**Kick-off: 7-inch long-range FPV quadcopter for the hire fleet**

Our customer hires out first-person-view drones to film crews and survey teams. Hirers fly them hard, land them badly and return them dusty. The customer wants a middle-priced aircraft that its own counter staff can repair. Plan for 2,000 a year.

**Flying**
- 7-inch class propellers.
- Payload 3 kg in all, strapped beneath the body by the user.
- From a full pack, at least 15 minutes without payload and 4 minutes with it.
- Video and control must hold at 5 km in line of sight.
- Dry weather, dusty sites, air from 0 to 40 °C.

**Size and mass**
- Ready to fly, with the propellers in any position and the antenna upright, it must fit within 450 x 410 x 225 mm.
- Under 800 g without battery.

**What it must work with**
- The fleet's battery: six cells, 22.2 V nominal, 6,000 mAh, 800 g, with an XT90 plug that takes 50 N to part. It is held by a 20 mm strap.
- The fleet's 5.8 GHz analogue goggles and 2.4 GHz radios.
- Action cameras with the standard two-finger foot and 5 mm bolt, up to 160 g, counted in the payload.

**Hard use**
- The frame must hold the battery through a 25 g knock.
- It must take 100 N pushed straight back on the nose without a permanent bend.
- The pilot's view must be adjustable from level to at least 35° up.
- Staff must be able to change a damaged arm within 30 minutes, using hand tools and a soldering iron. The customer wants as few different spares on the shelf as possible.

Please come back with a layout, the make-or-buy split and an honest list of what still needs testing.

**Design reasoning**

### What 3 kg asks of four rotors

I take 0.7 kg for the aircraft, 0.8 kg for the pack and 3 kg of payload. That is 4.5 kg, or 44 N, so each rotor hovers at 11 N. To climb and steer I want twice that, 22 N a rotor. The metal frame brings the aircraft nearer 0.76 kg; even at the allowed 0.8 kg, hover takes only 4.6 / 4.5 = 1.02 times the thrust and torque.

- **Hover:** the ideal power of a 178 mm disc at 11 N is 11^1.5 / √(2 × 1.225 × 0.0249) = 148 W. With a figure of merit of 0.55 and an estimated 15,600 rpm (1,630 rad/s), the shaft needs 148 / 0.55 / 1,630 = 0.17 N m.
- **Motor:** a bought 2810 outrunner of 1,300 rpm/V gives 0.00735 N m/A. That is 0.18 N m at 25 A rated and 0.29 N m at 40 A peak. The hover margin is only about a tenth and rests on an assumed figure of merit, so a thrust stand must show the current and the windings' heat over four minutes at full load.
- **Peak:** 22 N needs 418 W ideal at about 2,300 rad/s. From 0.29 N m that takes a figure of merit of 418 / (0.29 × 2,300) = 0.63, better than I assume in hover. At 0.55 it would take 0.33 N m, or 45 A. Unless the stand shows the better figure, the motors and their bridges must be larger.

The propeller sits directly on the bell, with no gearing. Two 694 ball bearings, with centres 10 mm apart, carry the shaft.

### Keeping the nose out of the blades

| Choice | Taken | Rejected, and why |
|---|---|---|
| Rotor spacing | 227 mm across, 190 mm fore and aft | 190 mm square: only 12 mm between left and right discs, so the blades would strike a 24 mm nose |
| Frame | Four separate arms | One-piece cross: lighter by a plate and its screws, but one bent arm scraps it |
| Battery | On the roof | Under the floor: the payload goes there |
| Sheet | Aluminium | Carbon fibre: about 100 g lighter by estimate, but it can delaminate unseen; a bent metal arm shows at the hire desk |

The chosen spacing leaves 227 − 178 = 49 mm between the left and right discs. The camera cage and the battery plug stand in that gap. Fore and aft, the tips clear by 12 mm.

### An arm that slides out

Each arm is 6 mm 7075-T6, tapering from 14 to 10 mm. It runs free for 105 mm beyond the upper clamping plate.

- Bending at 22 N: 22 × 105³ / (3 × 71,000 × 216) = 0.55 mm. A 4 mm arm would bend 1.9 mm.
- Stress at the clamp: 22 × 105 / 84 = 28 MPa. Stiffness sets the thickness.

Two M3 screws, 18 mm apart, hold each root between two 3 mm plates. A notch open at the root's end passes the head of the nearby board screw, so the arm slides out once its own two screws are removed. Two arms are fitted upside down, so one spare serves all four corners. The motor pad is alike on both sides of the arm, with its bumper across the tip, so one foot serves them too. A bumper on one side only would call for two kinds of foot.

### Roof, nose, tail and floor under abuse

**Roof.** At 25 g the pack pulls 0.8 × 25 × 9.81 = 196 N. The strap runs under the roof between its two slots and lifts it between posts 54 mm apart. The moment is at most 196 × (54 / 4 − 20 / 8) = 2,160 N mm. Slots and windows leave about 24 mm of the 2 mm sheet, or 16 mm³, so it sees about 135 MPa. 7075-T6 yields near 500 MPa.

**Nose.** Two upright 2.5 mm plates hold a 19 mm camera between them. Slots that interlock with the floor's tabs take the push, and two cross spacers tie the plates. A curved slot gives 0 to 40° of tilt.

**Tail.** The battery plug faces up, so the pack's lead leaves upward and not sideways toward the blades. Two long screws tie the plug through a rigid holder to the floor. The 50 N unplugging pull therefore bypasses the soldered leads.

**Floor.** Two 20 mm straps carry the payload. The floor widens from 32 to 58 mm for them and has two slots for each strap end, which goes up through one and down through the other. The slots' edges are rounded to 1 mm, as the sharp edge of a window could cut a strap and drop 3 kg. At twice the hover thrust each bar between two slots takes 3 × 9.81 × 2 / 4 = 15 N. The moment is at most 15 × 22 / 4 = 83 N mm on about 4 mm³, or 21 MPa; 6061-T6 yields near 240 MPa. The straps lie 110 mm apart, so a payload less than 130 mm long needs a board to carry it.

### Shaping each piece for its process

| Pieces | Material | Process and what it asks |
|---|---|---|
| Arms, top plate, camera plates | 7075-T6 | Routed and anodised; rounded inside corners, or reliefs where a square edge must seat |
| Bottom and clamp plates | 6061-T6 | Routed and anodised; a form cutter rounds the payload slots' edges; eight clinch nuts press into the clamp plate |
| Tail skid | Phenolic laminate | Routed |
| Standoffs, cross spacers | 6061-T6 | Turned from bar, tapped, anodised |
| Propellers | PA6-GF30 | Moulded; 0.4 mm edges, gate drilled out of the bore |
| Feet, antenna holder, action camera mount | TPU | Moulded; the feet are drafted and cored, the mount's prongs tapered |
| Plug holder | PA6-GF30 | Moulded, 0.5° draft |
| Lead guards | PVC | Sawn from extruded channel |
| Battery pad | EPDM | Die-cut |
| Two circuit boards | FR4 | Machine-placed |

Whether the moulds pay at 2,000 aircraft a year is still to be costed. The routed pieces need no tooling of their own beyond fixtures.

TPU creeps under a screw, so the motor screws clamp through headed metal sleeves in the feet.

Motors, camera, video transmitter, receiver, antennas, XT90 and capacitor are bought.

### Power and wires in a 35 mm body

The speed controller sits lowest and the flight controller above it, both on silicone grommets. Their screws end 4 mm below the roof.

- Two 10 AWG leads join the XT90 to the speed controller. They carry 72 A with the motors at rated current and 160 A for seconds. The plug is rated 90 A steady and 160 A for 10 s.
- Three 18 AWG leads from each motor run along the arm under a hard guard. Their solder holes lie just outside the flight controller's edge, where an iron can reach from the side.
- The flight controller's sockets have 8, 5, 4 and 3 ways, so no plug fits another's place.
- The 1.6 W video transmitter lies in the rear bay over an open window. Its antenna stands at the tail, and the receiver's dipole lies across below.

### Building it, and opening it again

1. Stand the screws up through the bottom plate and run on the long standoffs.
2. Drop on each arm, complete with foot and motor. Add the clamp plate and short standoffs, then tighten.
3. Fit the transmitter, then the plug holder with its receiver. Lower in the speed controller and battery plug, already soldered together, and screw the plug down through the tail skid.
4. Solder the motor leads. Add the guards, flight controller, antenna holder and roof.
5. Build the nose aside on one camera plate, slide it on from the side and close it with the other plate. Fit the propellers last.

To change an arm, unsolder three leads, remove the two root screws, move the motor and foot over with their four screws, and glue on a lead guard.

### Verdicts

| Target | Result |
|---|---|
| 7-inch propellers | Met: 178 mm |
| 3 kg payload | Missed: without legs it can't land safely with a payload on; the thrust is to be tested: 4 × 22 = 88 N, if reached, against 44 N, or 45 N at the allowed 800 g; two straps hold the payload in the floor's round-edged slots |
| 15 min empty | To be tested: 6 Ah / 18 A = 20 min, or 16 with a fifth left, for an aircraft of 700 g; at 760 g it is 19 min, or 15 with a fifth left; at the allowed 800 g, hover takes (1.6 / 1.5)^1.5 = 1.10 times the power, which leaves 18 min, or 14.5 with a fifth left |
| 4 min loaded | To be tested: 6 Ah / 72 A = 5 min, or 4 with a fifth left |
| 5 km link | To be tested: 32 dBm less 122 dB path loss leaves −90 dBm before antenna gain, and control loses 114 dB; the buyer must give the goggles' sensitivity and the radios' power; to be flown with the shorter antenna that legs call for, as the pack may shade it |
| 450 x 410 x 225 mm | To be checked with legs: 405 x 368 x 200 mm without them; the height then hangs on the payload's depth and a shorter antenna |
| Under 800 g | To be weighed with legs and heat sink: budget 620 g, nearer 760 g with the metal frame, as the pieces come to about 715 g and wires and the boards' components add some 45 g by estimate; that leaves about 40 g for legs and heat sink together |
| Fleet battery and strap | Plug and strap met: XT90, and 22 mm slots for the 20 mm strap; pack length to be checked, as 133 mm is free between camera mount and antenna holder; the buyer must say whether the pack gives 72 A steadily and 160 A for seconds |
| Goggles and radios | Bands match; pairing to be tested |
| Action camera foot | Fit met: three prongs, 5.1 mm hole; the gaps are 3.2 mm at the bolt and still 3.07 mm at the root, for 3 mm fingers; the mount holds no nut, so the bolt needs a loose one; the TPU's hold on 160 g is to be tested |
| 25 g on the pack | Roof met by calculation for a straight upward pull: about 135 MPa; the roof's strap slots still have sharp edges and must be rounded like the floor's; strap and sideways knocks to be tested |
| 100 N on the nose | To be tested: about 100 MPa estimated in a camera plate |
| View to 35° up | Met: 0 to 40° |
| Arm change in 30 min | To be timed |
| Few spares | Met: one arm and one foot serve all corners; only the propellers are handed, as two must turn each way |
| 0 to 40 °C, dust | Missed with payload: without a heat sink the speed controller may overheat in 40 °C air; the rest is to be tested |
| Middle price | Not costed: needs suppliers' prices, and a target from the buyer |

Weak spots that stay open:

- **Ground clearance.** The lowest screw heads stand only 4 mm above the ground. With a payload underneath, the aircraft must start and land on a stand. A bad landing there would tip it with its blades turning, so it needs legs deeper than the payload; beyond 225 − 200 = 25 mm the antenna must be shorter. The buyer must first say how deep the payload is; then the legs' length, spread and fixing have to be worked out for a landing at 4.6 kg. The model that follows has no legs, shorter antenna or heat sink yet, and the legs and heat sink hold up its release.
- **Heat.** The speed controller loses an estimated 16 W at 72 A. It must not run loaded in still air. Overheating would drop the aircraft, so the board needs a heat sink, sized by a four-minute hover with 3 kg in 40 °C air.
- **Arm resonance.** The arms' sideways mode is estimated near 180 Hz and the rotors turn near 150 Hz in hover with the pack alone. They pass through it in a climb or with payload. The arms' stress and the gyroscope's noise there must be worked out and measured, and the arms widened if either is too high.
- **Lens.** Near 26° of tilt its rim is level with the cage's front edge, so a wall meets both together. The camera plates must reach further forward.
- **Electrics.** There is no fuse, switch or reverse-polarity protection. The keyed plug is the isolator. A crushed lead could burn, yet a fuse that blew in flight would drop the aircraft. The manual must have hirers unplug the pack after every crash, and staff check the leads before the next flight.
- **Open motors.** They cool well but admit grit. The motor's maker must confirm shielded bearings, and a run in dust must show how long they last.

design.py (build123d, millimetres) builds the pieces and their assembly, and ends with product, the parts list, where each made piece names the folder of its shop programs. Its other words: bodies: what moves as one, the first standing still; joins: how the copies of a body hold; joints: a tree, each at 0 in the pose drawn; holds_by: the pair that keeps a setting, or hand, or load; stops: copies that meet at the end of a range; cables: drawn only; order: each copy with the way it comes from, and how far; show: about six seconds of the product at work; in_place: wound, tied or threaded where it sits; carries: the load of its use; yearly: how many are made in a year; spec: the ratings, loads, sizes and flows of such a product; drives: what moves each axis; tools: tool points with their payload; balances: it walks, flies, swims or balances. Part 1 of 2:

FILE: design.py
"""A 7-inch long-range FPV quadcopter. The nose points to -y, so the aircraft's left is +x."""

from math import atan2, cos, degrees, hypot, pi, radians, sin, sqrt, tan

from build123d import *


# Rotor axes
MOTOR_X, MOTOR_Y = 113.5, 95
ARM_LENGTH = hypot(MOTOR_X, MOTOR_Y)
ARM_ANGLE = degrees(atan2(MOTOR_Y, MOTOR_X))
ROTORS = {  # side, end, sense seen from above, angle of one blade
    "front left": (1, -1, -1, 175),
    "front right": (-1, -1, 1, 0),
    "rear right": (-1, 1, -1, 0),
    "rear left": (1, 1, 1, 180),
}
CORNERS = [(side, end) for side, end, _, _ in ROTORS.values()]
SIDES = (1, -1)

# Layers of the body
FOOT_H = 10
ARM_T, PLATE_T, TOP_T, CHEEK_T, SKID_T, PAD_T = 6, 3, 2, 2.5, 1.5, 3
INSIDE_H = 35
Z_ARM = FOOT_H
Z_BOTTOM = Z_ARM - PLATE_T
Z_CLAMP = Z_ARM + ARM_T
Z_DECK = Z_CLAMP + PLATE_T
Z_TOP = Z_ARM + INSIDE_H
Z_ROOF = Z_TOP + TOP_T

# Holes and posts
M3_CLOSE, M3_FREE, M2_CLOSE, M2_FREE, LEAD_IN = 3.1, 3.2, 2.1, 2.2, 0.3
RELIEF_D, TAB_RELIEF_D = 1.7, 3.2  # corner reliefs in slots and at tabs
POST_D, SPACER_D, SPACER_CHAMFER, POST_THREAD, POST_DRILLED = 6, 5, 0.3, 7, 9
FRONT_POST, REAR_POST = (12.5, -56), (10.5, 60)
MID_POST = (11.2, 27)
ARM_SCREW_AT = 38  # from the centre, along the arm
STACK_PITCH = 30.5  # the standard flight stack pattern
NUT_SHANK_D, NUT_SHANK_H, NUT_D, NUT_H = 4.2, 0.9, 6.3, 1.5
LIMITER_D, LIMITER_L, LIMITER_HEAD_D, LIMITER_HEAD_T = 5, 3, 7, 0.5  # headed sleeves that carry a screw's clamp through TPU
GRIP = 0.08  # by which a TPU bore is smaller than what is pushed into it
DRAFT = 1
SLOPE = tan(radians(DRAFT))


def mirrored(x, y):
    return [(side * x, y) for side in SIDES]


def fourfold(x, y):
    return [(side * x, end * y) for side, end in CORNERS]


def from_arm(along, across=0):
    """A point of the rear left arm, given from the aircraft's centre along and across it, as x and y."""
    turn = radians(ARM_ANGLE)
    return along * cos(turn) - across * sin(turn), along * sin(turn) + across * cos(turn)


def to_arm(x, y):
    """The same point in the arm's own coordinates, whose origin is the motor axis."""
    turn = radians(ARM_ANGLE)
    return x * cos(turn) + y * sin(turn) - ARM_LENGTH, y * cos(turn) - x * sin(turn)


FRONT_POSTS, REAR_POSTS, MID_POSTS = mirrored(*FRONT_POST), mirrored(*REAR_POST), fourfold(*MID_POST)
ARM_SCREWS = fourfold(*from_arm(ARM_SCREW_AT))
STACK_SCREWS = fourfold(STACK_PITCH / 2, STACK_PITCH / 2)

# Arm; outlines are corners (x, y, radius)
ARM_ROOT_W, ARM_TIP_W = 14, 10
ARM_ROOT_AT, ARM_NECK_AT = 19 - ARM_LENGTH, -17
ROOT_X, ROOT_Y, NOTCH_W = 5.5, (22, 32), 6.4  # the root's end, beside the inner screw
ROOT_WINDOW_AT, ROOT_WINDOW_D = (20.3, 25), 8  # lightens the metal root and its two plates between the screws
MOTOR_PCD, SHAFT_HOLE_D = 19, 7  # four M3 on a 19 mm circle, as on 28 mm motors
PAD_VENTS, PAD_VENT_D = [(8, 0), (14.5, 0), (0, 7), (0, -7), (13.5, 7), (13.5, -7)], 4.5  # under the motor and in the bumper
MOTOR_PAD = [(-10, -9.5, 3), (-5, -12.2, 3), (0, -10.3, 5), (5, -12.8, 3), (15.5, -13.5, 2), (19.5, -8.5, 2), (19.5, 8.5, 2), (15.5, 13.5, 2), (5, 12.8, 3), (0, 10.3, 5), (-5, 12.2, 3), (-10, 9.5, 3)]  # alike on both sides, so that one foot fits every corner

# Plates: the left half of each outline, from nose to tail
CAGE_W = 19  # the micro camera's standard width
TABS_Y, TAB_L, TAB_PLAY = (-82, -69), 6, 0.2
BOTTOM_NOSE, BOTTOM_SHOULDER, BOTTOM_TAIL = -89, -60, 91.5
BOTTOM_LOBE = [(16, 33, 4), (33, 36.5, 7), (41, 26, 6), (21, 9, 8)]
STRAP_EDGE = 29  # half the floor's width at the payload straps
BOTTOM_REAR = [(16, 50, 3), (STRAP_EDGE, 50, 4), (STRAP_EDGE, 77, 4), (19, 83, 4), (19, BOTTOM_TAIL, 4)]
PAYLOAD_SLOTS = [place for y in (-46, 64) for x in (18.5, 24.5) for place in mirrored(x, y)]  # a strap's end loops round the bar between two slots
SLOT_ROUND = 1  # spares the straps
NOSE_VENT = ((5, -53), (3, -62), 3.5)
CENTRE_WINDOWS = [(21, 40, 6), (28, 19, 4)]  # a cross, in the bottom plate and the clamp plate
BAY_WINDOWS = [(-40, (22, 15, 4)), (44, (22, 18, 4)), (75.5, (21, 22, 4))]  # place and size; the middle one airs the video transmitter
KEY_HOLE_D = 4.2  # lets a hexagon key reach the stack screws
CLAMP_LOBE = [(20.5, 8, 6), (35.5, 21, 4), (31, 32, 4)]
TOP_EDGE = [(12.5, -68.5, 2), (17, -59, 5), (19.5, -49, 5), (19.5, -30, 5), (16.6, -22, 4), (16.6, -12, 4), (20, -5, 5), (20, 9, 6), (14.3, 25, 8), (14.3, 68, 3)]
TOP_WINDOWS = [
    [(1.6, -39.5, 1), (6, -39.5, 1), (6, -33.5, 1), (1.6, -30, 1)],
    [(1.6, -17, 1), (5.6, -11, 1), (8.4, 6, 1), (1.6, -1, 1)],
    [(1.6, 14, 0.9), (4.3, 22, 1), (7, 38, 0.9), (1.6, 27, 1)],
]
TOP_OVAL = ((4.9, 45.5), 11, 5)
TOP_NOSE_WINDOW = (-54.5, (13, 13, 3))  # behind the action camera mount
STRAP_SLOT_AT, STRAP_SLOT = (15.3, 3), (22, 2.5)  # for a 20 mm battery strap
PAD_EDGE = [(17.5, -44, 2), (17.5, -24, 3), (14, -18, 3), (14, 18, 3), (13, 22, 3), (13, 55, 2)]
PAD_HOLE_D = 6
SKID_EDGE = [(19, 82.5, 4), (19, BOTTOM_TAIL, 4)]

# Camera cage; y and z are taken from the camera's pivot
PIVOT_Y, PIVOT_Z = -80, 31
TILT, TILT_RANGE = 20, 40
TILT_SCREW_R = 5.5
LOW_SPACER, HIGH_SPACER = (-13, -22.7), (4, 15.3)
CHEEK_EDGE = [(18.4, -26, 1), (18.4, Z_TOP - PIVOT_Z, 1), (10, Z_TOP - PIVOT_Z, 1.3), (8.5, 19.5, 2.5), (0, 19.5, 4), (-17, 3, 6), (-14.5, -15, 8), (-16.5, -20, 3), (-16.5, -26, 3.2)]
CHEEK_WINDOWS = [
    [(-9, -16, 1.5), (14, -16, 1.5), (14, -8, 1.5), (-10.5, -8, 1.5)],
    [(-11.3, -4.5, 1.5), (-4, -4.5, 1.5), (-4, 10, 1.5), (-12.5, 1.8, 2)],
    [(9.5, -4.5, 1.5), (14.5, -4.5, 1.5), (14.5, 10, 1.5), (-0.5, 10, 1.5), (-0.5, 4, 1.5), (9.5, 4, 2)],
]
CAMERA_FRONT, CAMERA_BACK, CAMERA_THREAD = 4, 8, 3.5
BARREL_D, BARREL_END, LENS_D, LENS_END, GLASS_D = 12, 9, 15.5, 15, 9  # M12 lens

# Action camera mount, from the upper cross spacer; the prongs have the GoPro standard's sizes
PRONG_T, PRONG_GAP, PRONG_R, PRONG_HOLE_D, PRONG_AT = 3, 3.2, 7.5, 5.1, (3.5, 11.7)
MOUNT_W, MOUNT_FRONT, MOUNT_STEP, MOUNT_BACK, MOUNT_LOW, MOUNT_HIGH = 18.8, -4.2, 7, 11, -3.8, 4
HOOK_END, HOOK_LOW = 14, -4.8  # the lip under the top plate, which keeps the mount from nodding
EAR_T, EAR_R, EAR_HOLE_D = 1.5, 4.2, 5.8  # the ears ring the screw heads, which seat on the plate
PRONG_DRAFT = 0.5
MOUNT_SEAT = Z_ROOF - PIVOT_Z - HIGH_SPACER[1]

# Foot, from the underside of the motor pad
FOOT_WALL, FOOT_FLOOR, FOOT_BELT, FOOT_PLAY = 1.8, LIMITER_L, 2, 0.1
FOOT_LEDGE, SOLE_SCALE = 0.4, 0.62
HEEL = [*MOTOR_PAD[:4], (10.5, -11.5, 2), (14, -7, 2), (14, 7, 2), (10.5, 11.5, 2), *MOTOR_PAD[8:]]  # the cone under the pad stops short of the bumper
FOOT_RAMP = (-9, -1)
SCREW_WELL_D = LIMITER_HEAD_D + 0.3
CORE_AT, CORE_D, CORE_DEPTH, CORE_DRAFT = 7, 3.8, 6, 2  # cores between the screw wells

# Lead guard
GUARD_FROM, GUARD_TO, GUARD_W, GUARD_H, GUARD_WALL = 51, 115, 9.2, 3.9, 1.1
LEAD_D, LEAD_Z = 2.2, 1.4  # 18 AWG silicone

# Motor 2810, from its mounting face
STATOR_D, STATOR_H, STATOR_Z, SLOTS, POLES = 28, 10, 4.8, 12, 14
BELL_D, BELL_FROM, BELL_TO, RING_T, AIR_GAP, SPOKES = 33.4, 4.2, 15.8, 0.9, 0.25, 6
BASE_T, BASE_LUG_R, TUBE_D = 3, 3.2, 13
BEARING_BORE, BEARING_D, BEARING_W, BEARING_Z = 4, 11, 4, (2, 12)  # 694
RACE_D, WASHER_T = 6, 0.5
SEAT_Z, SEAT_D, STUD_D, STUD_L = 19.5, 12, 5, 14
LEAD_EXIT = -13

# Propeller 7 x 4 x 3, from the underside of its hub
HUB_D, HUB_H, HUB_BORE, HUB_DRAFT, BORE_DRAFT, BLADES = 13, 7, 5.1, 1, 0.6, 3
BLADE = [  # radius, chord, sweep, blade angle, height, thickness
    (4, 9.5, 0, 24, 3.6, 4.5),
    (8, 12.8, 0, 25, 4.1, 4.2),
    (13, 17.5, 0, 24, 4.6, 3.2),
    (21, 20, 0.3, 22.5, 5.1, 2.4),
    (34, 18, 0.8, 21, 5.5, 2),
    (48, 15, 1.2, 18.5, 5.6, 1.6),
    (63, 12, 1.5, 14.5, 5.5, 1.2),
    (76, 9, 1.4, 12, 5.3, 0.9),
    (84, 7, 0.8, 11, 5.2, 0.7),
    (88.9, 3, -0.8, 10, 5, 0.6),
]
CAMBER, BLADE_EDGE = 0.035, 0.4
CHORD_SHARES = [sin(pi / 2 * k / 10) for k in range(11)]  # from the trailing edge, 0, to the leading edge, 1, closer round the nose
PROP_NUT_AF, PROP_NUT_H, PROP_NUT_FLANGE_D = 8, 7, 10.5

# Flight stack
BOARD_T, GROMMET_HOLE_D, GROMMET_D, GROMMET_LIP, STACK_NUT_H = 1.6, 4, 6.4, 2.5, 2.4
GROMMET_H = BOARD_T + 2 * GROMMET_LIP
Z_ESC = Z_DECK + NUT_H + GROMMET_LIP
Z_FC = Z_ESC + GROMMET_H + STACK_NUT_H
ESC_W, ESC_L, ESC_TAB_W, ESC_TAB_END, FC_W = 43, 46, 9, 25.2, 37
PHASE_X, PHASE_Y, PHASE_HOLE_D = 19.3, (2, 6, 10), 1.5
BATTERY_PAD, BATTERY_HOLE_D, BATTERY_LEAD_D = (5.3, 19.6), 3.8, 5.2  # 10 AWG silicone
Z_LEADS = Z_ESC + BOARD_T + BATTERY_LEAD_D / 2
PAIR_X, PAIR_Y, PAIR_TOE_IN = BATTERY_LEAD_D / 2 + 0.05, (35, 41), 12  # the leads close up from their pads, and so pass the short standoffs 1.7 clear
CAP_LEG, CAP_LEG_D, CAP_HOLE_D, CAP_PITCH = (1.5, 23.2), 0.6, 0.9, 5
CAP_D, CAP_L, CAP_Y = 10, 20, 28
CAP_Z = Z_LEADS + sqrt((CAP_D + BATTERY_LEAD_D) ** 2 / 4 - PAIR_X ** 2)  # it lies on the two battery leads
SH_PITCH, SH_DEPTH, SH_H, SH_PROUD, SH_SETBACK = 1, 4.25, 2.9, 2, 0.6  # JST SH
ESC_HARNESS_X = 0  # its plug draws out between the front short standoffs
HARNESS_X, CAMERA_SOCKET_X, VIDEO_SOCKET_X, RADIO_SOCKET_X = -3.5, 6.5, 4.5, -4.5
HARNESS = ["VBAT", "GND", "CURRENT", "TELEMETRY", "M1", "M2", "M3", "M4"]
VTX_SIZE, VTX_Y = (30, 20, 7), 44.5
MMCX_AT, MMCX_D, MMCX_H, MMCX_PIN_D, MMCX_PIN_L = (11.5, 7.5), 3.5, 3.5, 2.4, 2.7  # MMCX jack, upright in the transmitter's free corner
MMCX_GRIP_L, MMCX_CRIMP_D, MMCX_CRIMP_L, VIDEO_LEAD_D = 4, 2.6, 3, 1.8
RECEIVER_SIZE, RECEIVER_LEDGE, RECEIVER_BOARD_T = (11, 18, 3.5), 5, 1.5  # its heat-shrink leaves the end with the U.FL socket bare
UFL_Y, UFL_D, UFL_H, UFL_PLUG_D, UFL_MATED_H, UFL_TAIL, RADIO_LEAD_D = 6.5, 2, 1.25, 2.8, 2.5, 3, 1.1  # U.FL
TIE_W, TIE_T, TIE_HEAD = 2.5, 1, (5, 4.7, 3.6)

# Tail, y from the rear standoffs
SLEEVE_D, SLEEVE_BORE, WEB_X = 9, POST_D - GRIP, (10, 13)
BAR_W, BAR_Y, BAR_Z, SLEEVE_H = 28.6, (8.2, 17.6), (-2, 5.5), 6  # z from the top plate's underside
SMA_Y, SMA_PITCH, SMA_HOLE_D, SMA_BODY_D, SMA_FLANGE_T, SMA_NUT_SEAT = 13, 12.2, 2.6, 5.5, 1.5, 3  # two-hole SMA flange
SMA_D, SMA_THREAD, SMA_DROP = 6.35, (2, 7.5), 11  # 1/4-36 UNS
FERRULE_D, FERRULE_END, FERRULE_Z = 3, 7, 1.7 - SMA_DROP  # where the lead leaves the socket's elbow
XT90_W, XT90_H, XT90_PITCH, XT90_PIN_D, XT90_MOUTH = 21, 10, 10.9, 4.5, 11  # XT90 panel plug
XT90_FLANGE, XT90_SCREW_X, XT90_RIM, XT90_BODY_L, XT90_CUP_D, XT90_CUP_L = (37, 12, 4), 15, 3, 12.5, 5.5, 6
XT90_Y, XT90_Z, XT90_PLAY = 27, 21.5, 0.2  # z from the bottom plate; it faces up, so that the pack's lead stays above the rotors
HOLDER_H = INSIDE_H - SLEEVE_H  # the two holders fill the standoffs from plate to plate
HOLDER_WALL, HOLDER_FLOOR, HOLDER_DRAFT, GUIDE_WALL, GUIDE_PLAY = 1.5, 1.2, 0.5, 1.1, 0.2  # the guides keep the battery leads off the standoffs
RAIL_H, FLOOR_FROM, DIVIDER_H, BOSS_D, BOSS_HOLE_D, HOLDER_FILLET = 12.5, 18, 8.5, 7, 3.4, 0.5
FLOOR_FILLET, WALL_FILLET = 0.6, 0.8  # inside corners, half the wall
RAIL_X = XT90_W / 2 + XT90_PLAY + HOLDER_WALL
RECEIVER_Y, RECEIVER_Z = 14, 6.5  # taped to the outside of a rail
DIPOLE_L, DIPOLE_D, DIPOLE_Y, DIPOLE_Z, DIPOLE_HUB = 59, 2, 42, 4.5, (9, 5, 4.5)
PERCH_X, PERCH_W, PERCH_RIB, PERCH_BAR, PERCH_H = 8, 6.6, 1.3, 3, 3.8  # two frames to which the dipole is tied
ANTENNA_NUT_H, STEM_D, STEM_L, RADOME_D, RADOME_H = 7, 3.4, 121, 16, 18

PLUG_HOLES = mirrored(XT90_SCREW_X, REAR_POST[1] + XT90_Y)

STANDING = (Align.CENTER, Align.CENTER, Align.MIN)
HANGING = (Align.CENTER, Align.CENTER, Align.MAX)
DOWN = Rot(180, 0, 0)


def outline(corners):
    """A polygon whose corners (x, y, radius) are rounded."""
    with BuildSketch() as sketch:
        Polygon(*[corner[:2] for corner in corners], align=None)
        for x, y, radius in corners:
            if radius:
                fillet(sketch.vertices().sort_by_distance((x, y, 0))[0], radius)
    face = sketch.face()
    return face if face.normal_at().Z > 0 else -face


def other_side(corners):
    return [(-x, y, radius) for x, y, radius in reversed(corners)]


def other_end(corners):
    return [(x, -y, radius) for x, y, radius in reversed(corners)]


def symmetric(half):
    return outline(half + other_side(half))


def turned(profile):
    """The section (radius, z) of a round piece, ready to revolve about z."""
    return Plane.XZ * outline([(radius, z, 0) for radius, z in profile])


# Frame plates

def arm_outline():
    notch_x, notch_y = to_arm(STACK_PITCH / 2, STACK_PITCH / 2)
    notch_end, half = notch_x + NOTCH_W / 2, NOTCH_W / 2
    flare = (ROOT_Y[1] - ARM_ROOT_W / 2 * cos(radians(ARM_ANGLE))) / sin(radians(ARM_ANGLE)) - ARM_LENGTH
    return outline([
        (ARM_ROOT_AT, -ARM_ROOT_W / 2, 1.5), (flare, -ARM_ROOT_W / 2, 50), (ARM_NECK_AT, -ARM_TIP_W / 2, 8), *MOTOR_PAD, (ARM_NECK_AT, ARM_TIP_W / 2, 8),
        (flare, ARM_ROOT_W / 2, 10), (*to_arm(ROOT_X, ROOT_Y[1]), 4), (*to_arm(ROOT_X, ROOT_Y[0]), 3), (ARM_ROOT_AT, 10.5, 3),
        (ARM_ROOT_AT, notch_y + half, 1), (notch_end, notch_y + half, 3), (notch_end, notch_y - half, 3), (ARM_ROOT_AT, notch_y - half, 1)])


def make_arm():
    root_holes = [(ARM_SCREW_AT - ARM_LENGTH, 0), to_arm(*MID_POST)]
    with BuildPart() as arm:
        extrude(arm_outline(), ARM_T)
        with Locations(to_arm(*ROOT_WINDOW_AT)):
            Hole(ROOT_WINDOW_D / 2)
        with Locations([Pos(x, y, z) * way for x, y in root_holes for z, way in ((ARM_T, Location()), (0, DOWN))]):
            CounterSinkHole(M3_CLOSE / 2, M3_CLOSE / 2 + LEAD_IN, counter_sink_angle=90)
        with PolarLocations(MOTOR_PCD / 2, 4, 45):
            Hole(M3_FREE / 2)
        with Locations(PAD_VENTS):
            Hole(PAD_VENT_D / 2)
        Hole(SHAFT_HOLE_D / 2)
    return arm.part


def centre_windows():
    """What the bottom plate and the clamp plate both leave open."""
    with BuildSketch() as windows:
        for size in CENTRE_WINDOWS:
            RectangleRounded(*size)
        with Locations(fourfold(*ROOT_WINDOW_AT)):
            Circle(ROOT_WINDOW_D / 2)
        fillet([windows.vertices().sort_by_distance((x, y, 0))[0] for x, y in fourfold(CENTRE_WINDOWS[0][0] / 2, CENTRE_WINDOWS[1][1] / 2)], 1.5)
    return windows.faces()


def make_bottom_plate():
    inner, outer = CAGE_W / 2, CAGE_W / 2 + CHEEK_T
    tabs = [corner for y in TABS_Y for corner in ((inner, y - TAB_L / 2, 0), (outer, y - TAB_L / 2, 0.5), (outer, y + TAB_L / 2, 0.5), (inner, y + TAB_L / 2, 0))]
    edge = symmetric([(inner, BOTTOM_NOSE, 1), *tabs, (inner, BOTTOM_SHOULDER, 1.6), (STRAP_EDGE, BOTTOM_SHOULDER, 4), *[(x, -y, r) for x, y, r in BOTTOM_LOBE[1:]], *BOTTOM_LOBE[::-1], *BOTTOM_REAR])
    reach = TAB_RELIEF_D / 2 / sqrt(2) - 0.05
    (x0, y0), (x1, y1), vent_w = NOSE_VENT
    windows = centre_windows()
    with BuildPart() as plate:
        with BuildSketch():
            add(edge)
            with Locations([place for y in TABS_Y for way in SIDES for place in mirrored(inner + reach, y + way * (TAB_L / 2 + reach))]):
                Circle(TAB_RELIEF_D / 2, mode=Mode.SUBTRACT)
            for side in SIDES:
                SlotCenterPoint((side * (x0 + x1) / 2, (y0 + y1) / 2), (side * x1, y1), vent_w, mode=Mode.SUBTRACT)
            add(windows, mode=Mode.SUBTRACT)
            for y, size in BAY_WINDOWS:
                with Locations((0, y)):
                    RectangleRounded(*size, mode=Mode.SUBTRACT)
            with Locations(PAYLOAD_SLOTS):
                SlotOverall(*STRAP_SLOT, rotation=90, mode=Mode.SUBTRACT)
        extrude(amount=PLATE_T)
        fillet([plate.edges().sort_by_distance((x, y, z))[0] for x, y in PAYLOAD_SLOTS for z in (0, PLATE_T)], SLOT_ROUND)  # each runs on round its slot
        with Locations([Pos(x, y) * DOWN for x, y in FRONT_POSTS + MID_POSTS + REAR_POSTS + ARM_SCREWS + PLUG_HOLES]):
            CounterSinkHole(M3_CLOSE / 2, M3_CLOSE / 2 + LEAD_IN, counter_sink_angle=90)
        with Locations(STACK_SCREWS):
            Hole(KEY_HOLE_D / 2)
    return plate.part


def make_clamp_plate():
    edge, windows = symmetric(other_end(CLAMP_LOBE) + CLAMP_LOBE), centre_windows()
    with BuildPart() as plate:
        with BuildSketch():
            add(edge)
            add(windows, mode=Mode.SUBTRACT)
        extrude(amount=PLATE_T)
        with Locations([Pos(x, y) * DOWN for x, y in MID_POSTS]):
            CounterSinkHole(M3_CLOSE / 2, M3_CLOSE / 2 + LEAD_IN, counter_sink_angle=90)
        with Locations(ARM_SCREWS + STACK_SCREWS):
            Hole(NUT_SHANK_D / 2)  # left sharp, as clinch nuts need it
    return plate.part


def top_windows():
    place, length, width = TOP_OVAL
    with BuildSketch() as ovals:
        with Locations(mirrored(*place)):
            SlotOverall(length, width, rotation=90)
    return [*ovals.faces(), *[outline(corners) for window in TOP_WINDOWS for corners in (window, other_side(window))]]


def make_top_plate():
    edge, windows = symmetric(TOP_EDGE), top_windows()
    with BuildPart() as plate:
        with BuildSketch():
            add(edge)
            add(windows, mode=Mode.SUBTRACT)
            with Locations(mirrored(*STRAP_SLOT_AT)):
                SlotOverall(*STRAP_SLOT, rotation=90, mode=Mode.SUBTRACT)
            with Locations((0, TOP_NOSE_WINDOW[0])):
                RectangleRounded(*TOP_NOSE_WINDOW[1], mode=Mode.SUBTRACT)
        extrude(amount=TOP_T)
        with Locations(FRONT_POSTS + MID_POSTS + REAR_POSTS):
            Hole(M3_FREE / 2)
    return plate.part


def make_camera_plate():
    edge, windows = outline(CHEEK_EDGE), [outline(window) for window in CHEEK_WINDOWS]
    slot_l, slot_h, reach = TAB_L + TAB_PLAY, PLATE_T + TAB_PLAY, RELIEF_D / 2 / sqrt(2) - 0.05
    overrun = degrees((M2_CLOSE - 2) / 2 / TILT_SCREW_R)
    with BuildPart() as plate:
        with BuildSketch():
            add(edge)
            add(windows, mode=Mode.SUBTRACT)
            with Locations([(y - PIVOT_Y, Z_BOTTOM + PLATE_T / 2 - PIVOT_Z) for y in TABS_Y]):
                Rectangle(slot_l, slot_h, mode=Mode.SUBTRACT)
                with GridLocations(slot_l - 2 * reach, slot_h - 2 * reach, 2, 2):
                    Circle(RELIEF_D / 2, mode=Mode.SUBTRACT)
            with BuildLine(mode=Mode.PRIVATE):
                track = CenterArc((0, 0), TILT_SCREW_R, -overrun, 2 * overrun - TILT_RANGE)  # its ends stop the camera
            SlotArc(track, M2_CLOSE, mode=Mode.SUBTRACT)
        extrude(amount=CHEEK_T)
        Hole(M2_CLOSE / 2)
        with Locations(LOW_SPACER, HIGH_SPACER):
            Hole(M3_CLOSE / 2)
    return plate.part


def make_tail_skid():
    edge = symmetric(SKID_EDGE)
    with BuildPart() as skid:
        extrude(edge, SKID_T)
        with Locations(PLUG_HOLES):
            Hole(M3_FREE / 2)
    return skid.part


def make_battery_pad():
    edge, windows = symmetric(PAD_EDGE), top_windows()
    with BuildPart() as pad:
        with BuildSketch():
            add(edge)
            add(windows, mode=Mode.SUBTRACT)
            with Locations(mirrored(MID_POST[0], -MID_POST[1])):
                Circle(PAD_HOLE_D / 2, mode=Mode.SUBTRACT)
            with Locations(mirrored(MID_POST[0] + PAD_HOLE_D / 2, MID_POST[1])):
                SlotCenterToCenter(PAD_HOLE_D, PAD_HOLE_D, mode=Mode.SUBTRACT)
        extrude(amount=PAD_T)
    return pad.part


# Turned spacers

def spacer(diameter, length, through=False):
    with BuildPart() as post:
        Cylinder(diameter / 2, length, align=(Align.CENTER, Align.CENTER, Align.MIN))
        chamfer(post.edges().filter_by(GeomType.CIRCLE), SPACER_CHAMFER)
        with Locations(Plane.XY.offset(length), Plane.XY.rotated((180, 0, 0))):
            if through:
                Hole(1.5)
            else:
                Hole(1.5, POST_THREAD)
                Hole(1.25, POST_DRILLED)
    return post.part


def make_long_standoff():
    return spacer(POST_D, INSIDE_H)


def make_short_standoff():
    return spacer(POST_D, Z_TOP - Z_DECK)


def make_cross_spacer():
    return spacer(SPACER_D, CAGE_W, through=True)


# Propellers

def camber_line(row, share):
    """The point (x, y, z) of a blade section's middle line; share runs from the trailing edge, 0, to the leading edge, 1."""
    radius, chord, sweep, angle, height, _ = row
    along = (share - 0.5) * chord
    return Vector(radius, sweep + along * cos(radians(angle)), height + along * sin(radians(angle)) + 4 * CAMBER * chord * share * (1 - share))


def blade_thickness(row, share):
    """A NACA four-digit section on top of the edges' thickness."""
    x = 1 - share
    return BLADE_EDGE + 10 * (row[5] - BLADE_EDGE) * (0.2969 * sqrt(x) - 0.126 * x - 0.3516 * x ** 2 + 0.2843 * x ** 3 - 0.1036 * x ** 4)


def blade_section(row):
    upper, lower = ([camber_line(row, share) + Vector(0, 0, way * blade_thickness(row, share) / 2) for share in CHORD_SHARES] for way in SIDES)
    steps = list(range(len(CHORD_SHARES)))
    return Face(Wire([Edge.make_spline(upper, parameters=steps), Edge.make_line(upper[-1], lower[-1]), Edge.make_spline(lower[::-1], parameters=steps), Edge.make_line(lower[0], upper[0])]))


def make_propeller_ccw():
    sections = [blade_section(row) for row in BLADE]
    with BuildPart() as propeller:
        blade = loft(sections, mode=Mode.PRIVATE)
        with BuildSketch():
            Circle(HUB_D / 2)
        extrude(amount=HUB_H, taper=HUB_DRAFT)
        with PolarLocations(0, BLADES):
            add(blade)
        with BuildSketch():
            Circle(HUB_BORE / 2)
        extrude(amount=HUB_H, taper=-BORE_DRAFT, mode=Mode.SUBTRACT)
    return propeller.part


def make_propeller_cw():
    return mirror(make_propeller_ccw(), Plane.XZ)


# Mouldings

def foot_outline(corners=MOTOR_PAD, size=1, wall=FOOT_WALL):
    pad = [(ARM_NECK_AT + 3, -ARM_TIP_W / 2, 2), *corners, (ARM_NECK_AT + 3, ARM_TIP_W / 2, 2)]
    return offset(outline([(size * x, size * y, size * r) for x, y, r in pad]), size * wall).face()


def make_foot():
    rim = Pos(0, 0, ARM_T) * foot_outline(wall=FOOT_WALL - SLOPE * (FOOT_BELT + ARM_T))
    belt = Pos(0, 0, -FOOT_BELT) * foot_outline()
    heel, sole = (Pos(0, 0, -z) * foot_outline(HEEL, size, FOOT_WALL - FOOT_LEDGE) for z, size in ((FOOT_BELT, 1), (FOOT_H, SOLE_SCALE)))
    seat = offset(arm_outline(), FOOT_PLAY).face()
    ramp = Plane.XZ * outline([(-30, 0, 0), (FOOT_RAMP[0], 0, 0), (FOOT_RAMP[1], ARM_T, 0), (-30, ARM_T, 0)])
    with BuildPart() as foot:
        loft([belt, rim], ruled=True)
        loft([sole, heel], ruled=True)
        extrude(seat, ARM_T, mode=Mode.SUBTRACT)
        extrude(ramp, 30, both=True, mode=Mode.SUBTRACT)
        with PolarLocations(MOTOR_PCD / 2, 4, 45):
            Hole((LIMITER_D - GRIP) / 2)
            with Locations((0, 0, -FOOT_FLOOR)):
                Cone(SCREW_WELL_D / 2 + 2 * SLOPE * FOOT_H, SCREW_WELL_D / 2, FOOT_H, align=HANGING, mode=Mode.SUBTRACT)
        Cone(SHAFT_HOLE_D / 2 + 2 * SLOPE * FOOT_H, SHAFT_HOLE_D / 2, FOOT_H, align=HANGING, mode=Mode.SUBTRACT)
        with BuildSketch():
            with PolarLocations(CORE_AT, 4):
                Circle(CORE_D / 2)
        extrude(amount=-CORE_DEPTH, taper=CORE_DRAFT, mode=Mode.SUBTRACT)
    return foot.part


def make_action_camera_mount():
    ear_x, ear_y = FRONT_POST[0], FRONT_POST[1] - PIVOT_Y - HIGH_SPACER[0]
    under = MOUNT_SEAT - TOP_T
    hook = [(MOUNT_STEP, HOOK_LOW, 0), (HOOK_END, HOOK_LOW, 1), (HOOK_END, under - 0.6, 0), (HOOK_END - 1, under, 0), (MOUNT_STEP, under, 0)]
    side = Plane.YZ * outline([(MOUNT_FRONT, MOUNT_LOW, 2.5), *hook, (MOUNT_STEP, MOUNT_SEAT, 0), (MOUNT_BACK, MOUNT_SEAT, 0), (MOUNT_BACK, MOUNT_HIGH, 0), (MOUNT_FRONT, MOUNT_HIGH, 0)])
    half = [(MOUNT_W / 2, MOUNT_STEP, 0), (ear_x + EAR_R, ear_y - EAR_R, 3), (ear_x + EAR_R, ear_y + EAR_R, 4), (ear_x - EAR_R, ear_y + EAR_R, 4), (ear_x - 2 * EAR_R, MOUNT_BACK + 3, 2)]
    ears = Pos(0, 0, MOUNT_SEAT) * symmetric(half)
    lean = tan(radians(PRONG_DRAFT))
    tip = PRONG_AT[1] + PRONG_R
    taper = Plane.XZ * symmetric([(PRONG_T / 2 + lean * (PRONG_AT[1] - MOUNT_HIGH), MOUNT_HIGH, 0), (PRONG_T / 2 - lean * (PRONG_R + 1), tip + 1, 0)])
    with BuildPart() as prong:
        with BuildSketch(Plane.YZ):
            with Locations(PRONG_AT):
                Circle(PRONG_R)
                Rectangle(2 * PRONG_R, PRONG_AT[1] - MOUNT_HIGH, align=(Align.CENTER, Align.MAX))
                Circle(PRONG_HOLE_D / 2, mode=Mode.SUBTRACT)
        extrude(amount=PRONG_T, both=True)
        extrude(taper, 2 * PRONG_R, both=True, mode=Mode.INTERSECT)
    with BuildPart() as mount:
        extrude(side, MOUNT_W / 2, both=True)
        chamfer(mount.edges().filter_by(Axis.Y).group_by(Axis.Z)[-1], 1.5)
        extrude(ears, EAR_T)
        with GridLocations(PRONG_T + PRONG_GAP, 0, 3, 1):
            add(prong.part)
        with Locations(Plane.YZ):
            Hole(SPACER_D / 2)
        with Locations(mirrored(ear_x, ear_y)):
            Hole(EAR_HOLE_D / 2)
    return mount.part


def make_antenna_holder():
    with BuildPart() as holder:
        with BuildSketch():
            with Locations(mirrored(sum(WEB_X) / 2, 0)):
                Rectangle(WEB_X[1] - WEB_X[0], SMA_Y + 2, align=(Align.CENTER, Align.MIN))
            with Locations(mirrored(REAR_POST[0], 0)):
                Circle(SLEEVE_D / 2)
                Circle(SLEEVE_BORE / 2, mode=Mode.SUBTRACT)
        extrude(amount=-SLEEVE_H)
        with BuildSketch(Plane.XY.offset(BAR_Z[0])):
            with Locations((0, sum(BAR_Y) / 2)):
                RectangleRounded(BAR_W, BAR_Y[1] - BAR_Y[0], 2.5)
        extrude(amount=BAR_Z[1] - BAR_Z[0])
        fillet(holder.faces().sort_by(Axis.Z)[-1].edges(), 1)
        with Locations([(x, y, BAR_Z[1] - 0.5) for x, y in mirrored(BAR_W / 2 - 3.4, SMA_Y)]):
            Cone(2.6, 1.8, 1.5, align=(Align.CENTER, Align.CENTER, Align.MIN))
        with BuildSketch(Plane.XY.offset(BAR_Z[1])):  # open to the rear: the socket slides in, with its elbow and lead under the bar
            SlotCenterPoint((0, BAR_Y[1]), (0, SMA_Y), SMA_BODY_D + 0.1)
        extrude(amount=BAR_Z[0] - BAR_Z[1], mode=Mode.SUBTRACT)
        with Locations(mirrored(SMA_PITCH / 2, SMA_Y)):
            Hole(M2_FREE / 2)
        with BuildSketch(Plane.XY.offset(BAR_Z[0])):  # pockets that keep the M2 nuts from turning
            with Locations(mirrored(SMA_PITCH / 2, SMA_Y)):
                RegularPolygon(2.05, 6, major_radius=False, rotation=30)
        extrude(amount=BAR_Z[1] - BAR_Z[0] - SMA_NUT_SEAT, mode=Mode.SUBTRACT)
    return holder.part


def make_plug_holder():
    """A rigid channel for the battery leads, from two guides on the rear standoffs to the well in which the plug stands. It is open at the top, so that the plug drops in with its leads soldered on."""
    inner, front, back = RAIL_X - HOLDER_WALL, XT90_Y - XT90_H / 2 - XT90_PLAY, XT90_Y + XT90_H / 2 + XT90_PLAY
    bore, lean = (POST_D + GUIDE_PLAY) / 2, HOLDER_H * tan(radians(HOLDER_DRAFT))
    rear, bar_end = back + HOLDER_WALL, DIPOLE_Y + PERCH_BAR / 2
    well, rails = (outline([(RAIL_X, y, 0), (RAIL_X, rear, 2), (-RAIL_X, rear, 2), (-RAIL_X, y, 0), (-inner, y, 0), (-inner, back, WALL_FILLET), (inner, back, WALL_FILLET), (inner, y, 0)]) for y in (front, 0))
    with BuildPart() as holder:
        extrude(well, XT90_Z, taper=HOLDER_DRAFT)
        extrude(rails, RAIL_H, taper=HOLDER_DRAFT)
        fillet(holder.edges().filter_by(Axis.X).filter_by_position(Axis.Z, RAIL_H - 1, RAIL_H + 1).group_by(Axis.Y)[-1], WALL_FILLET)
        with BuildSketch():
            with Locations((0, front)):  # parts the two solder cups
                Rectangle(HOLDER_FLOOR, back - front + HOLDER_WALL / 2, align=(Align.CENTER, Align.MIN))
        extrude(amount=DIVIDER_H, taper=HOLDER_DRAFT)
        fillet(holder.edges(Select.NEW).filter_by_position(Axis.Z, 1, DIVIDER_H - 1), WALL_FILLET)
        with Locations((0, FLOOR_FROM)):
            Box(2 * RAIL_X - HOLDER_WALL, back - FLOOR_FROM + HOLDER_WALL / 2, HOLDER_FLOOR, align=(Align.CENTER, Align.MIN, Align.MIN))
        fillet(holder.edges(Select.NEW).group_by(Axis.Z)[-1], FLOOR_FILLET)
        with BuildSketch():
            with Locations(mirrored(PERCH_X, bar_end)):
                Rectangle(PERCH_W, bar_end - rear + HOLDER_WALL / 2, align=(Align.CENTER, Align.MAX))
            with Locations(mirrored(PERCH_X, bar_end - PERCH_BAR)):
                RectangleRounded(PERCH_W - 2 * PERCH_RIB, bar_end - PERCH_BAR - rear - 1, FLOOR_FILLET, align=(Align.CENTER, Align.MAX), mode=Mode.SUBTRACT)
        extrude(amount=PERCH_H, taper=HOLDER_DRAFT)
        fillet(holder.edges(Select.NEW).filter_by_position(Axis.Z, 1, PERCH_H + 1), FLOOR_FILLET)
        with Locations((0, DIPOLE_Y, DIPOLE_Z)):
            Cylinder(DIPOLE_D / 2, DIPOLE_L, rotation=(0, 90, 0), mode=Mode.SUBTRACT)
        with Locations(mirrored(XT90_SCREW_X, XT90_Y)):
            Cone(BOSS_D / 2, BOSS_D / 2 - XT90_Z * tan(radians(HOLDER_DRAFT)), XT90_Z, align=STANDING)
            fillet(holder.edges(Select.NEW).filter_by(GeomType.BSPLINE), HOLDER_FILLET)
            Cone(BOSS_HOLE_D / 2 + XT90_Z * tan(radians(HOLDER_DRAFT)), BOSS_HOLE_D / 2, XT90_Z, align=STANDING, mode=Mode.SUBTRACT)
        with Locations(mirrored(REAR_POST[0], 0)):
            Cone(bore + lean + GUIDE_WALL, bore + GUIDE_WALL, HOLDER_H, align=STANDING)
            fillet(holder.edges(Select.NEW).filter_by(GeomType.BSPLINE), HOLDER_FILLET)
            Cone(bore + lean, bore, HOLDER_H, align=STANDING, mode=Mode.SUBTRACT)
    return holder.part


def guard_section():
    outer, inner = GUARD_W / 2, GUARD_W / 2 - GUARD_WALL
    return symmetric([(inner, GUARD_H - GUARD_WALL, 0.7), (inner, 0, 0), (outer, 0, 0), (outer, GUARD_H, 1.8)])


def make_lead_guard():
    section = Plane.YZ * guard_section()
    with BuildPart() as guard:
        extrude(section, GUARD_TO - GUARD_FROM)
    return guard.part


# Circuit boards

def make_speed_controller():
    edge = symmetric([(ESC_W / 2, -ESC_L / 2, 4), (ESC_W / 2, ESC_L / 2, 4), (ESC_TAB_W / 2, ESC_L / 2, 1), (ESC_TAB_W / 2, ESC_TAB_END, 1)])
    with BuildPart() as board:
        extrude(edge, BOARD_T)
        for places, diameter in ((STACK_SCREWS, GROMMET_HOLE_D), ([place for y in PHASE_Y for place in fourfold(PHASE_X, y)], PHASE_HOLE_D), (mirrored(*BATTERY_PAD), BATTERY_HOLE_D), (mirrored(*CAP_LEG), CAP_HOLE_D)):
            with Locations(places):
                Hole(diameter / 2)
    return board.part


def make_flight_controller():
    with BuildPart() as board:
        with BuildSketch():
            RectangleRounded(FC_W, FC_W, (FC_W - STACK_PITCH) / 2)
        extrude(amount=BOARD_T)
        with Locations(STACK_SCREWS):
            Hole(GROMMET_HOLE_D / 2)
    return board.part


# The bought motor; its leads leave toward -x

def ring(outside, bore, height):
    with BuildPart() as part:
        Cylinder(outside / 2, height, align=STANDING)
        Hole(bore / 2)
    return part.part


def make_motor_base():
    with BuildPart() as base:
        with BuildSketch() as plan:
            Circle(TUBE_D / 2 + 1.5)
            with PolarLocations(0, 2, 45, 180):
                SlotCenterToCenter(MOTOR_PCD, 2 * BASE_LUG_R)
            Rectangle(-LEAD_EXIT, 3 * LEAD_D + 1, align=(Align.MAX, Align.CENTER))
        extrude(amount=BASE_T)
        Cylinder(TUBE_D / 2, BEARING_Z[1] + BEARING_W, align=STANDING)
        Hole(BEARING_D / 2 - 1)
        Cylinder(BEARING_D / 2, BEARING_Z[0] + BEARING_W, align=STANDING, mode=Mode.SUBTRACT)
        with Locations((0, 0, BEARING_Z[1])):
            Cylinder(BEARING_D / 2, BEARING_W, align=STANDING, mode=Mode.SUBTRACT)
        with PolarLocations(MOTOR_PCD / 2, 4, 45):
            Hole(1.5)
    return base.part


def make_motor_stator():
    with BuildPart() as stator:
        with BuildSketch(Plane.XY.offset(STATOR_Z)):
            Circle(STATOR_D / 2)
            Circle(STATOR_D / 2 - 0.9, mode=Mode.SUBTRACT)
            with PolarLocations(STATOR_D / 2, SLOTS, 180 / SLOTS):
                Rectangle(3, 1.6, mode=Mode.SUBTRACT)
            with PolarLocations(0, SLOTS):
                Rectangle(STATOR_D / 2 - 0.5, 1.8, align=(Align.MIN, Align.CENTER))
            Circle(TUBE_D / 2 + 1.3)
            Circle(TUBE_D / 2, mode=Mode.SUBTRACT)
        extrude(amount=STATOR_H)
    return stator.part


def make_motor_windings():
    inner, outer, overhang = TUBE_D / 2 + 1.5, STATOR_D / 2 - 1.4, 1.3
    with BuildPart() as coils:
        with BuildPart(mode=Mode.PRIVATE) as coil:
            with BuildSketch(Plane.YZ.offset(inner), Plane.YZ.offset(outer)):
                RectangleRounded(4, STATOR_H + 2 * overhang, 1.5)
            loft()
            Box(STATOR_D, 1.8, STATOR_H, mode=Mode.SUBTRACT)
        with Locations((0, 0, STATOR_Z + STATOR_H / 2)):
            with PolarLocations(0, SLOTS):
                add(coil.part)
        with Locations((0, 0, STATOR_Z - 0.6)):
            add(ring(2 * inner + 2, 2 * inner + 0.8, 0.5))  # the links between the coils
    return coils.part


def make_motor_bell():
    outer, inner = BELL_D / 2, BELL_D / 2 - RING_T
    shoulder = BEARING_Z[1] + BEARING_W
    rim = turned([(inner, BELL_FROM), (outer - 0.3, BELL_FROM), (outer, BELL_FROM + 0.3), (outer, BELL_TO - 0.3), (outer - 0.3, BELL_TO), (inner - 1, BELL_TO), (inner - 1, STATOR_Z + STATOR_H), (inner, STATOR_Z + STATOR_H)])
    hub = turned([(BEARING_BORE / 2, shoulder), (RACE_D / 2, shoulder), (RACE_D / 2, shoulder + 0.8), (SEAT_D / 2 + 1, shoulder + 0.8), (SEAT_D / 2 + 1, SEAT_Z - 1.2), (SEAT_D / 2, SEAT_Z), (BEARING_BORE / 2, SEAT_Z)])
    spoke = turned([(SEAT_D / 2, shoulder + 0.9), (13, shoulder + 0.4), (inner - 0.8, BELL_TO - 0.8), (inner, BELL_TO - 0.1), (13, shoulder + 1.5), (SEAT_D / 2, SEAT_Z - 1)])
    with BuildPart() as bell:
        revolve([rim, hub], Axis.Z)
        one = extrude(spoke, 1, both=True, mode=Mode.PRIVATE)
        with PolarLocations(0, SPOKES):
            add(one)
    return bell.part


def make_motor_magnets():
    outer = BELL_D / 2 - RING_T
    with BuildPart() as magnets:
        with BuildSketch(Plane.XY.offset(STATOR_Z)):
            Circle(outer)
            Circle(STATOR_D / 2 + AIR_GAP, mode=Mode.SUBTRACT)
            with PolarLocations(outer - 0.25, POLES):
                Rectangle(3, 1.2, align=(Align.MAX, Align.CENTER), mode=Mode.SUBTRACT)
        extrude(amount=STATOR_H)
    return magnets.part


def make_motor_shaft():
    top = SEAT_Z + STUD_L
    section = turned([(1.5, BEARING_Z[0]), (BEARING_BORE / 2, BEARING_Z[0]), (BEARING_BORE / 2, SEAT_Z), (STUD_D / 2, SEAT_Z), (STUD_D / 2, top - 0.5), (STUD_D / 2 - 0.5, top), (0, top), (0, BEARING_Z[0] + 6), (1.5, BEARING_Z[0] + 6)])
    with BuildPart() as shaft:
        revolve(section, Axis.Z)
    return shaft.part


def make_shaft_screw():
    with BuildPart() as screw:
        Cylinder(2.75, 1.2, align=STANDING)
        Cylinder(1.5, 4, align=HANGING)
        with BuildSketch(Plane.XY.offset(1.2)):
            RegularPolygon(1, 6, major_radius=False)
        extrude(amount=-1, mode=Mode.SUBTRACT)
    return screw.part


def make_shaft_washer():
    return ring(RACE_D, 3, WASHER_T)


def make_bearing_inner_ring():
    return ring(RACE_D, BEARING_BORE, BEARING_W)


def make_bearing_outer_ring():
    return ring(BEARING_D, RACE_D + 0.2, BEARING_W)


def make_lead_sleeve():
    with BuildPart() as sleeve:
        with BuildSketch(Plane.YZ.offset(LEAD_EXIT)):
            with Locations((0, LEAD_Z)):
                SlotOverall(3 * LEAD_D + 1, 2 * LEAD_Z)
                SlotOverall(3 * LEAD_D + 0.5, LEAD_D + 0.1, mode=Mode.SUBTRACT)
        extrude(amount=GUARD_TO - ARM_LENGTH - LEAD_EXIT + 0.5)
    return sleeve.part


# Other bought units

def make_camera():
    with BuildPart() as camera:
        with Locations((0, (CAMERA_BACK - CAMERA_FRONT) / 2)):
            Box(CAGE_W, CAMERA_FRONT + CAMERA_BACK, CAGE_W)
        fillet(camera.edges().filter_by(Axis.Y), 2)
        with Locations([Plane((side * CAGE_W / 2, y, 0), z_dir=(side, 0, 0)) for side in SIDES for y in (0, TILT_SCREW_R)]):
            Hole(1, CAMERA_THREAD)
    return camera.part


def make_camera_lens():
    section = turned([(0, CAMERA_FRONT), (BARREL_D / 2, CAMERA_FRONT), (BARREL_D / 2, BARREL_END), (LENS_D / 2, BARREL_END + 0.5), (LENS_D / 2, LENS_END - 0.4), (LENS_D / 2 - 0.4, LENS_END), (LENS_D / 2 - 1.2, LENS_END), (GLASS_D / 2, LENS_END - 0.8), (GLASS_D / 2, LENS_END - 2), (0, LENS_END - 2)])
    with BuildPart() as lens:
        revolve(section, Axis.Z)
    return lens.part


def make_lens_glass():
    with BuildPart() as glass:
        with BuildSketch(Plane.XZ):
            with BuildLine():
                Polyline((0, LENS_END), (0, LENS_END - 2), (GLASS_D / 2, LENS_END - 2), (GLASS_D / 2, LENS_END - 1))
                TangentArc((0, LENS_END), (GLASS_D / 2, LENS_END - 1), tangent=(1, 0))
            make_face()
        revolve(axis=Axis.Z)
    return glass.part


def make_video_transmitter():
    with BuildPart() as transmitter:
        Box(*VTX_SIZE, align=STANDING)
        fillet(transmitter.edges().filter_by(Axis.Y), 1)
        with Locations((0, 0, VTX_SIZE[2])):
            with GridLocations(14, 2.5, 2, 5):
                Box(9, 1.2, 3, mode=Mode.SUBTRACT)  # between the cooling fins
        with Locations((*MMCX_AT, VTX_SIZE[2] + MMCX_H)):
            Cylinder(MMCX_D / 2, MMCX_H, align=HANGING)
            Hole(MMCX_PIN_D / 2, MMCX_PIN_L)
    return transmitter.part


def make_mmcx_plug():
    """From the face that meets its jack."""
    with BuildPart() as plug:
        Cylinder(MMCX_PIN_D / 2, MMCX_PIN_L, align=HANGING)
        chamfer(plug.edges().sort_by(Axis.Z)[0], LEAD_IN)
        Cylinder(MMCX_D / 2, MMCX_GRIP_L, align=STANDING)
        Cylinder(MMCX_CRIMP_D / 2, MMCX_GRIP_L + MMCX_CRIMP_L, align=STANDING)
    return plug.part


def make_cable_tie():
    width, height = 2 * BOTTOM_LOBE[0][0], PLATE_T + VTX_SIZE[2]
    inside = Plane.XZ * symmetric([(width / 2, 0, 0), (width / 2, PLATE_T, 0), (VTX_SIZE[0] / 2, height, 0)])
    outside = offset(inside, TIE_T).face()
    with BuildPart() as tie:
        extrude(outside, TIE_W / 2, both=True)
        with Locations((0, 0, height)):
            Box(*TIE_HEAD, align=STANDING)
        extrude(inside, TIE_W, both=True, mode=Mode.SUBTRACT)
    return tie.part


def tie_round(inside):
    """A cable tie round a section in the XZ plane, with its head underneath."""
    outside = offset(inside, TIE_T).face()
    with BuildPart() as tie:
        extrude(outside, TIE_W / 2, both=True)
        with Locations((0, 0, inside.bounding_box().min.Z)):
            Box(*TIE_HEAD, align=HANGING)
        extrude(inside, TIE_W, both=True, mode=Mode.SUBTRACT)
    return tie.part


def make_capacitor_tie():
    """Round the capacitor and the two battery leads, from the capacitor's axis."""
    with BuildSketch() as bundle:
        Circle(CAP_D / 2)
        with Locations(mirrored(PAIR_X, Z_LEADS - CAP_Z)):
            Circle(BATTERY_LEAD_D / 2)
        make_hull()
    return tie_round(Plane.XZ * bundle.face())


def make_dipole_tie():
    """Round one arm of the dipole and the bar under it, from the dipole's axis."""
    return tie_round(Plane.XZ * symmetric([(PERCH_BAR / 2, -DIPOLE_Z, 0), (PERCH_BAR / 2, DIPOLE_D / 2, DIPOLE_D / 2)]))

def make_receiver():
    width, length, height = RECEIVER_SIZE
    with BuildPart() as receiver:
        Box(*RECEIVER_SIZE, align=STANDING)
        fillet(receiver.edges().filter_by(Axis.Y), 1)
        with Locations((0, length / 2, RECEIVER_BOARD_T)):
            Box(width, RECEIVER_LEDGE, height, align=(Align.CENTER, Align.MAX, Align.MIN), mode=Mode.SUBTRACT)
        with Locations((0, UFL_Y, RECEIVER_BOARD_T)):
            Cylinder(UFL_D / 2, UFL_H, align=STANDING)
    return receiver.part


def make_ufl_plug():
    """From the board under its socket; the lead leaves toward +x."""
    with BuildPart() as plug:
        Cylinder(UFL_PLUG_D / 2, UFL_MATED_H, align=STANDING)
        with Locations((0, 0, UFL_MATED_H)):
            Box(UFL_TAIL, UFL_D, UFL_MATED_H - 1, align=(Align.MIN, Align.CENTER, Align.MAX))
        Cylinder(UFL_D / 2, UFL_H, align=STANDING, mode=Mode.SUBTRACT)
    return plug.part


def make_receiver_antenna():
    with BuildPart() as dipole:
        Box(*DIPOLE_HUB)
        fillet(dipole.edges().filter_by(Axis.X), 1)
        Cylinder(DIPOLE_D / 2, DIPOLE_L, rotation=(0, 90, 0))
    return dipole.part


def make_antenna_socket():
    with BuildPart() as socket:
        with BuildSketch():
            SlotOverall(16, 5.7)
            with Locations(mirrored(SMA_PITCH / 2, 0)):
                Circle(SMA_HOLE_D / 2, mode=Mode.SUBTRACT)
        extrude(amount=SMA_FLANGE_T)
        Cylinder(SMA_BODY_D / 2, SMA_DROP, align=HANGING)
        with Locations((0, 0, FERRULE_Z)):
            Cylinder(FERRULE_D / 2, FERRULE_END, rotation=(90, 0, 0), align=STANDING)
        with Locations((0, 0, SMA_FLANGE_T)):
            Cylinder(SMA_D / 2, SMA_THREAD[1], align=STANDING)
    return socket.part


def make_antenna_plug():
    with BuildPart() as plug:
        with BuildSketch():
            RegularPolygon(4, 6, major_radius=False, rotation=30)
        extrude(amount=ANTENNA_NUT_H)
        Cone(4, 4 + ANTENNA_NUT_H, ANTENNA_NUT_H, align=STANDING, mode=Mode.INTERSECT)
        Cone(3.6 + ANTENNA_NUT_H / 2, 3.6, ANTENNA_NUT_H, align=STANDING, mode=Mode.INTERSECT)
        Cylinder(SMA_D / 2, SMA_THREAD[1] - SMA_THREAD[0], align=STANDING, mode=Mode.SUBTRACT)
    return plug.part


def make_antenna_stem():
    section = turned([(0, 0), (2.8, 0), (2.8, 10), (STEM_D / 2, 17), (STEM_D / 2, STEM_L), (0, STEM_L)])
    with BuildPart() as stem:
        revolve(section, Axis.Z)
    return stem.part


def make_antenna_cap():
    section = Plane.XZ * outline([(0, 0, 0), (2.2, 0, 0), (2.6, 5.5, 1.6), (RADOME_D / 2, 7.5, 1), (RADOME_D / 2, RADOME_H, 2), (0, RADOME_H, 0)])
    with BuildPart() as cap:
        revolve(section, Axis.Z)
    return cap.part


def xt90_section(wall=0):
    """The XT90's key: its square end, at +x, is plus, and its bevelled end is minus."""
    w, h, key = XT90_W / 2 - wall, XT90_H / 2 - wall, 3
    return outline([(w, -h, 0.6), (w, h, 0.6), (key - w, h, 0.6), (-w, h - key, 0.6), (-w, key - h, 0.6), (key - w, -h, 0.6)])


def make_battery_plug():
    """From the underside of its flange. The battery's plug comes from above, and the solder cups open toward -y, where the leads lie in."""
    flange_w, flange_h, flange_t = XT90_FLANGE
    top, pins = Plane.XY.offset(flange_t + XT90_RIM), mirrored(XT90_PITCH / 2, 0)
    shell, mouth = top * xt90_section(), top * xt90_section(1)
    with BuildPart() as plug:
        with BuildSketch():
            SlotOverall(flange_w, flange_h)
            with Locations(mirrored(XT90_SCREW_X, 0)):
                Circle(1.5, mode=Mode.SUBTRACT)  # M3 inserts
        extrude(amount=flange_t)
        extrude(shell, -XT90_RIM - flange_t - XT90_BODY_L)
        extrude(mouth, -XT90_MOUTH, mode=Mode.SUBTRACT)
        with BuildSketch(top.offset(-1)):
            with Locations(pins):
                Circle(XT90_PIN_D / 2)
        extrude(amount=-XT90_MOUTH)
        with BuildSketch(Plane.XY.offset(-XT90_BODY_L)):
            with Locations(pins):
                Circle(XT90_CUP_D / 2)
            Rectangle(XT90_W, XT90_CUP_D, align=(Align.CENTER, Align.MAX), mode=Mode.SUBTRACT)
        extrude(amount=-XT90_CUP_L)
    return plug.part


def make_capacitor():
    """From the top of the speed controller, between its legs."""
    back, high = CAP_Y - CAP_LEG[1], CAP_Z - Z_ESC - BOARD_T
    with BuildPart() as capacitor:
        with Locations((0, back + CAP_L / 2, high)):
            Cylinder(CAP_D / 2, CAP_L, rotation=(90, 0, 0))
        fillet(capacitor.edges().filter_by(GeomType.CIRCLE), 0.8)
        for side in SIDES:
            with BuildLine():
                leg = FilletPolyline((side * CAP_LEG[0], 0, -BOARD_T - 0.8), (side * CAP_LEG[0], 0, high), (side * CAP_PITCH / 2, back + 1, high), radius=1.5)
            with BuildSketch(Plane(leg @ 0, z_dir=(0, 0, 1))):
                Circle(CAP_LEG_D / 2)
            sweep()
    return capacitor.part


def sh_socket(ways):
    """A JST SH side-entry socket; its mouth lies in y = 0 and faces -y."""
    with BuildPart() as socket:
        Box(ways * SH_PITCH + 2, SH_DEPTH, SH_H, align=(Align.CENTER, Align.MIN, Align.MIN))
        with Locations((0, 0, SH_H / 2)):
            Box(ways * SH_PITCH + 0.6, 6, 1.8, mode=Mode.SUBTRACT)
        with Locations((0, 0, SH_H / 2 - 0.6)):
            Box(ways * SH_PITCH + 1.2, 6, 0.6, mode=Mode.SUBTRACT)  # keyways
    return socket.part


def sh_plug(ways):
    with BuildPart() as plug:
        with Locations((0, 0, SH_H / 2)):
            Box(ways * SH_PITCH + 2, SH_PROUD, SH_H - 0.2, align=(Align.CENTER, Align.MAX, Align.CENTER))
            Box(ways * SH_PITCH + 0.6, 3, 1.8, align=(Align.CENTER, Align.MIN, Align.CENTER))
        with Locations((0, 0, SH_H / 2 - 0.6)):
            Box(ways * SH_PITCH + 1.2, 3, 0.6, align=(Align.CENTER, Align.MIN, Align.CENTER))
    return plug.part


def make_harness_socket():
    return sh_socket(8)


def make_harness_plug():
    return sh_plug(8)


def make_radio_socket():
    return sh_socket(4)


def make_radio_plug():
    return sh_plug(4)


def make_video_socket():
    return sh_socket(5)


def make_video_plug():
    return sh_plug(5)


def make_camera_socket():
    return sh_socket(3)


def make_camera_plug():
    return sh_plug(3)


# Standard parts

def make_grommet():
    with BuildPart() as grommet:
        Cylinder(GROMMET_HOLE_D / 2, GROMMET_H, align=STANDING)
        with Locations((0, 0, 0), (0, 0, GROMMET_LIP + BOARD_T)):
            Cylinder(GROMMET_D / 2, GROMMET_LIP, align=STANDING)
        Hole(1.5)
    return grommet.part


def make_compression_limiter():
    """From the top of its head, where the head of the screw that it takes bears."""
    with BuildPart() as limiter:
        Cylinder(LIMITER_D / 2, LIMITER_HEAD_T + LIMITER_L, align=HANGING)
        chamfer(limiter.edges().sort_by(Axis.Z)[0], LEAD_IN)
        Cylinder(LIMITER_HEAD_D / 2, LIMITER_HEAD_T, align=HANGING)
        Hole(M3_FREE / 2)
    return limiter.part
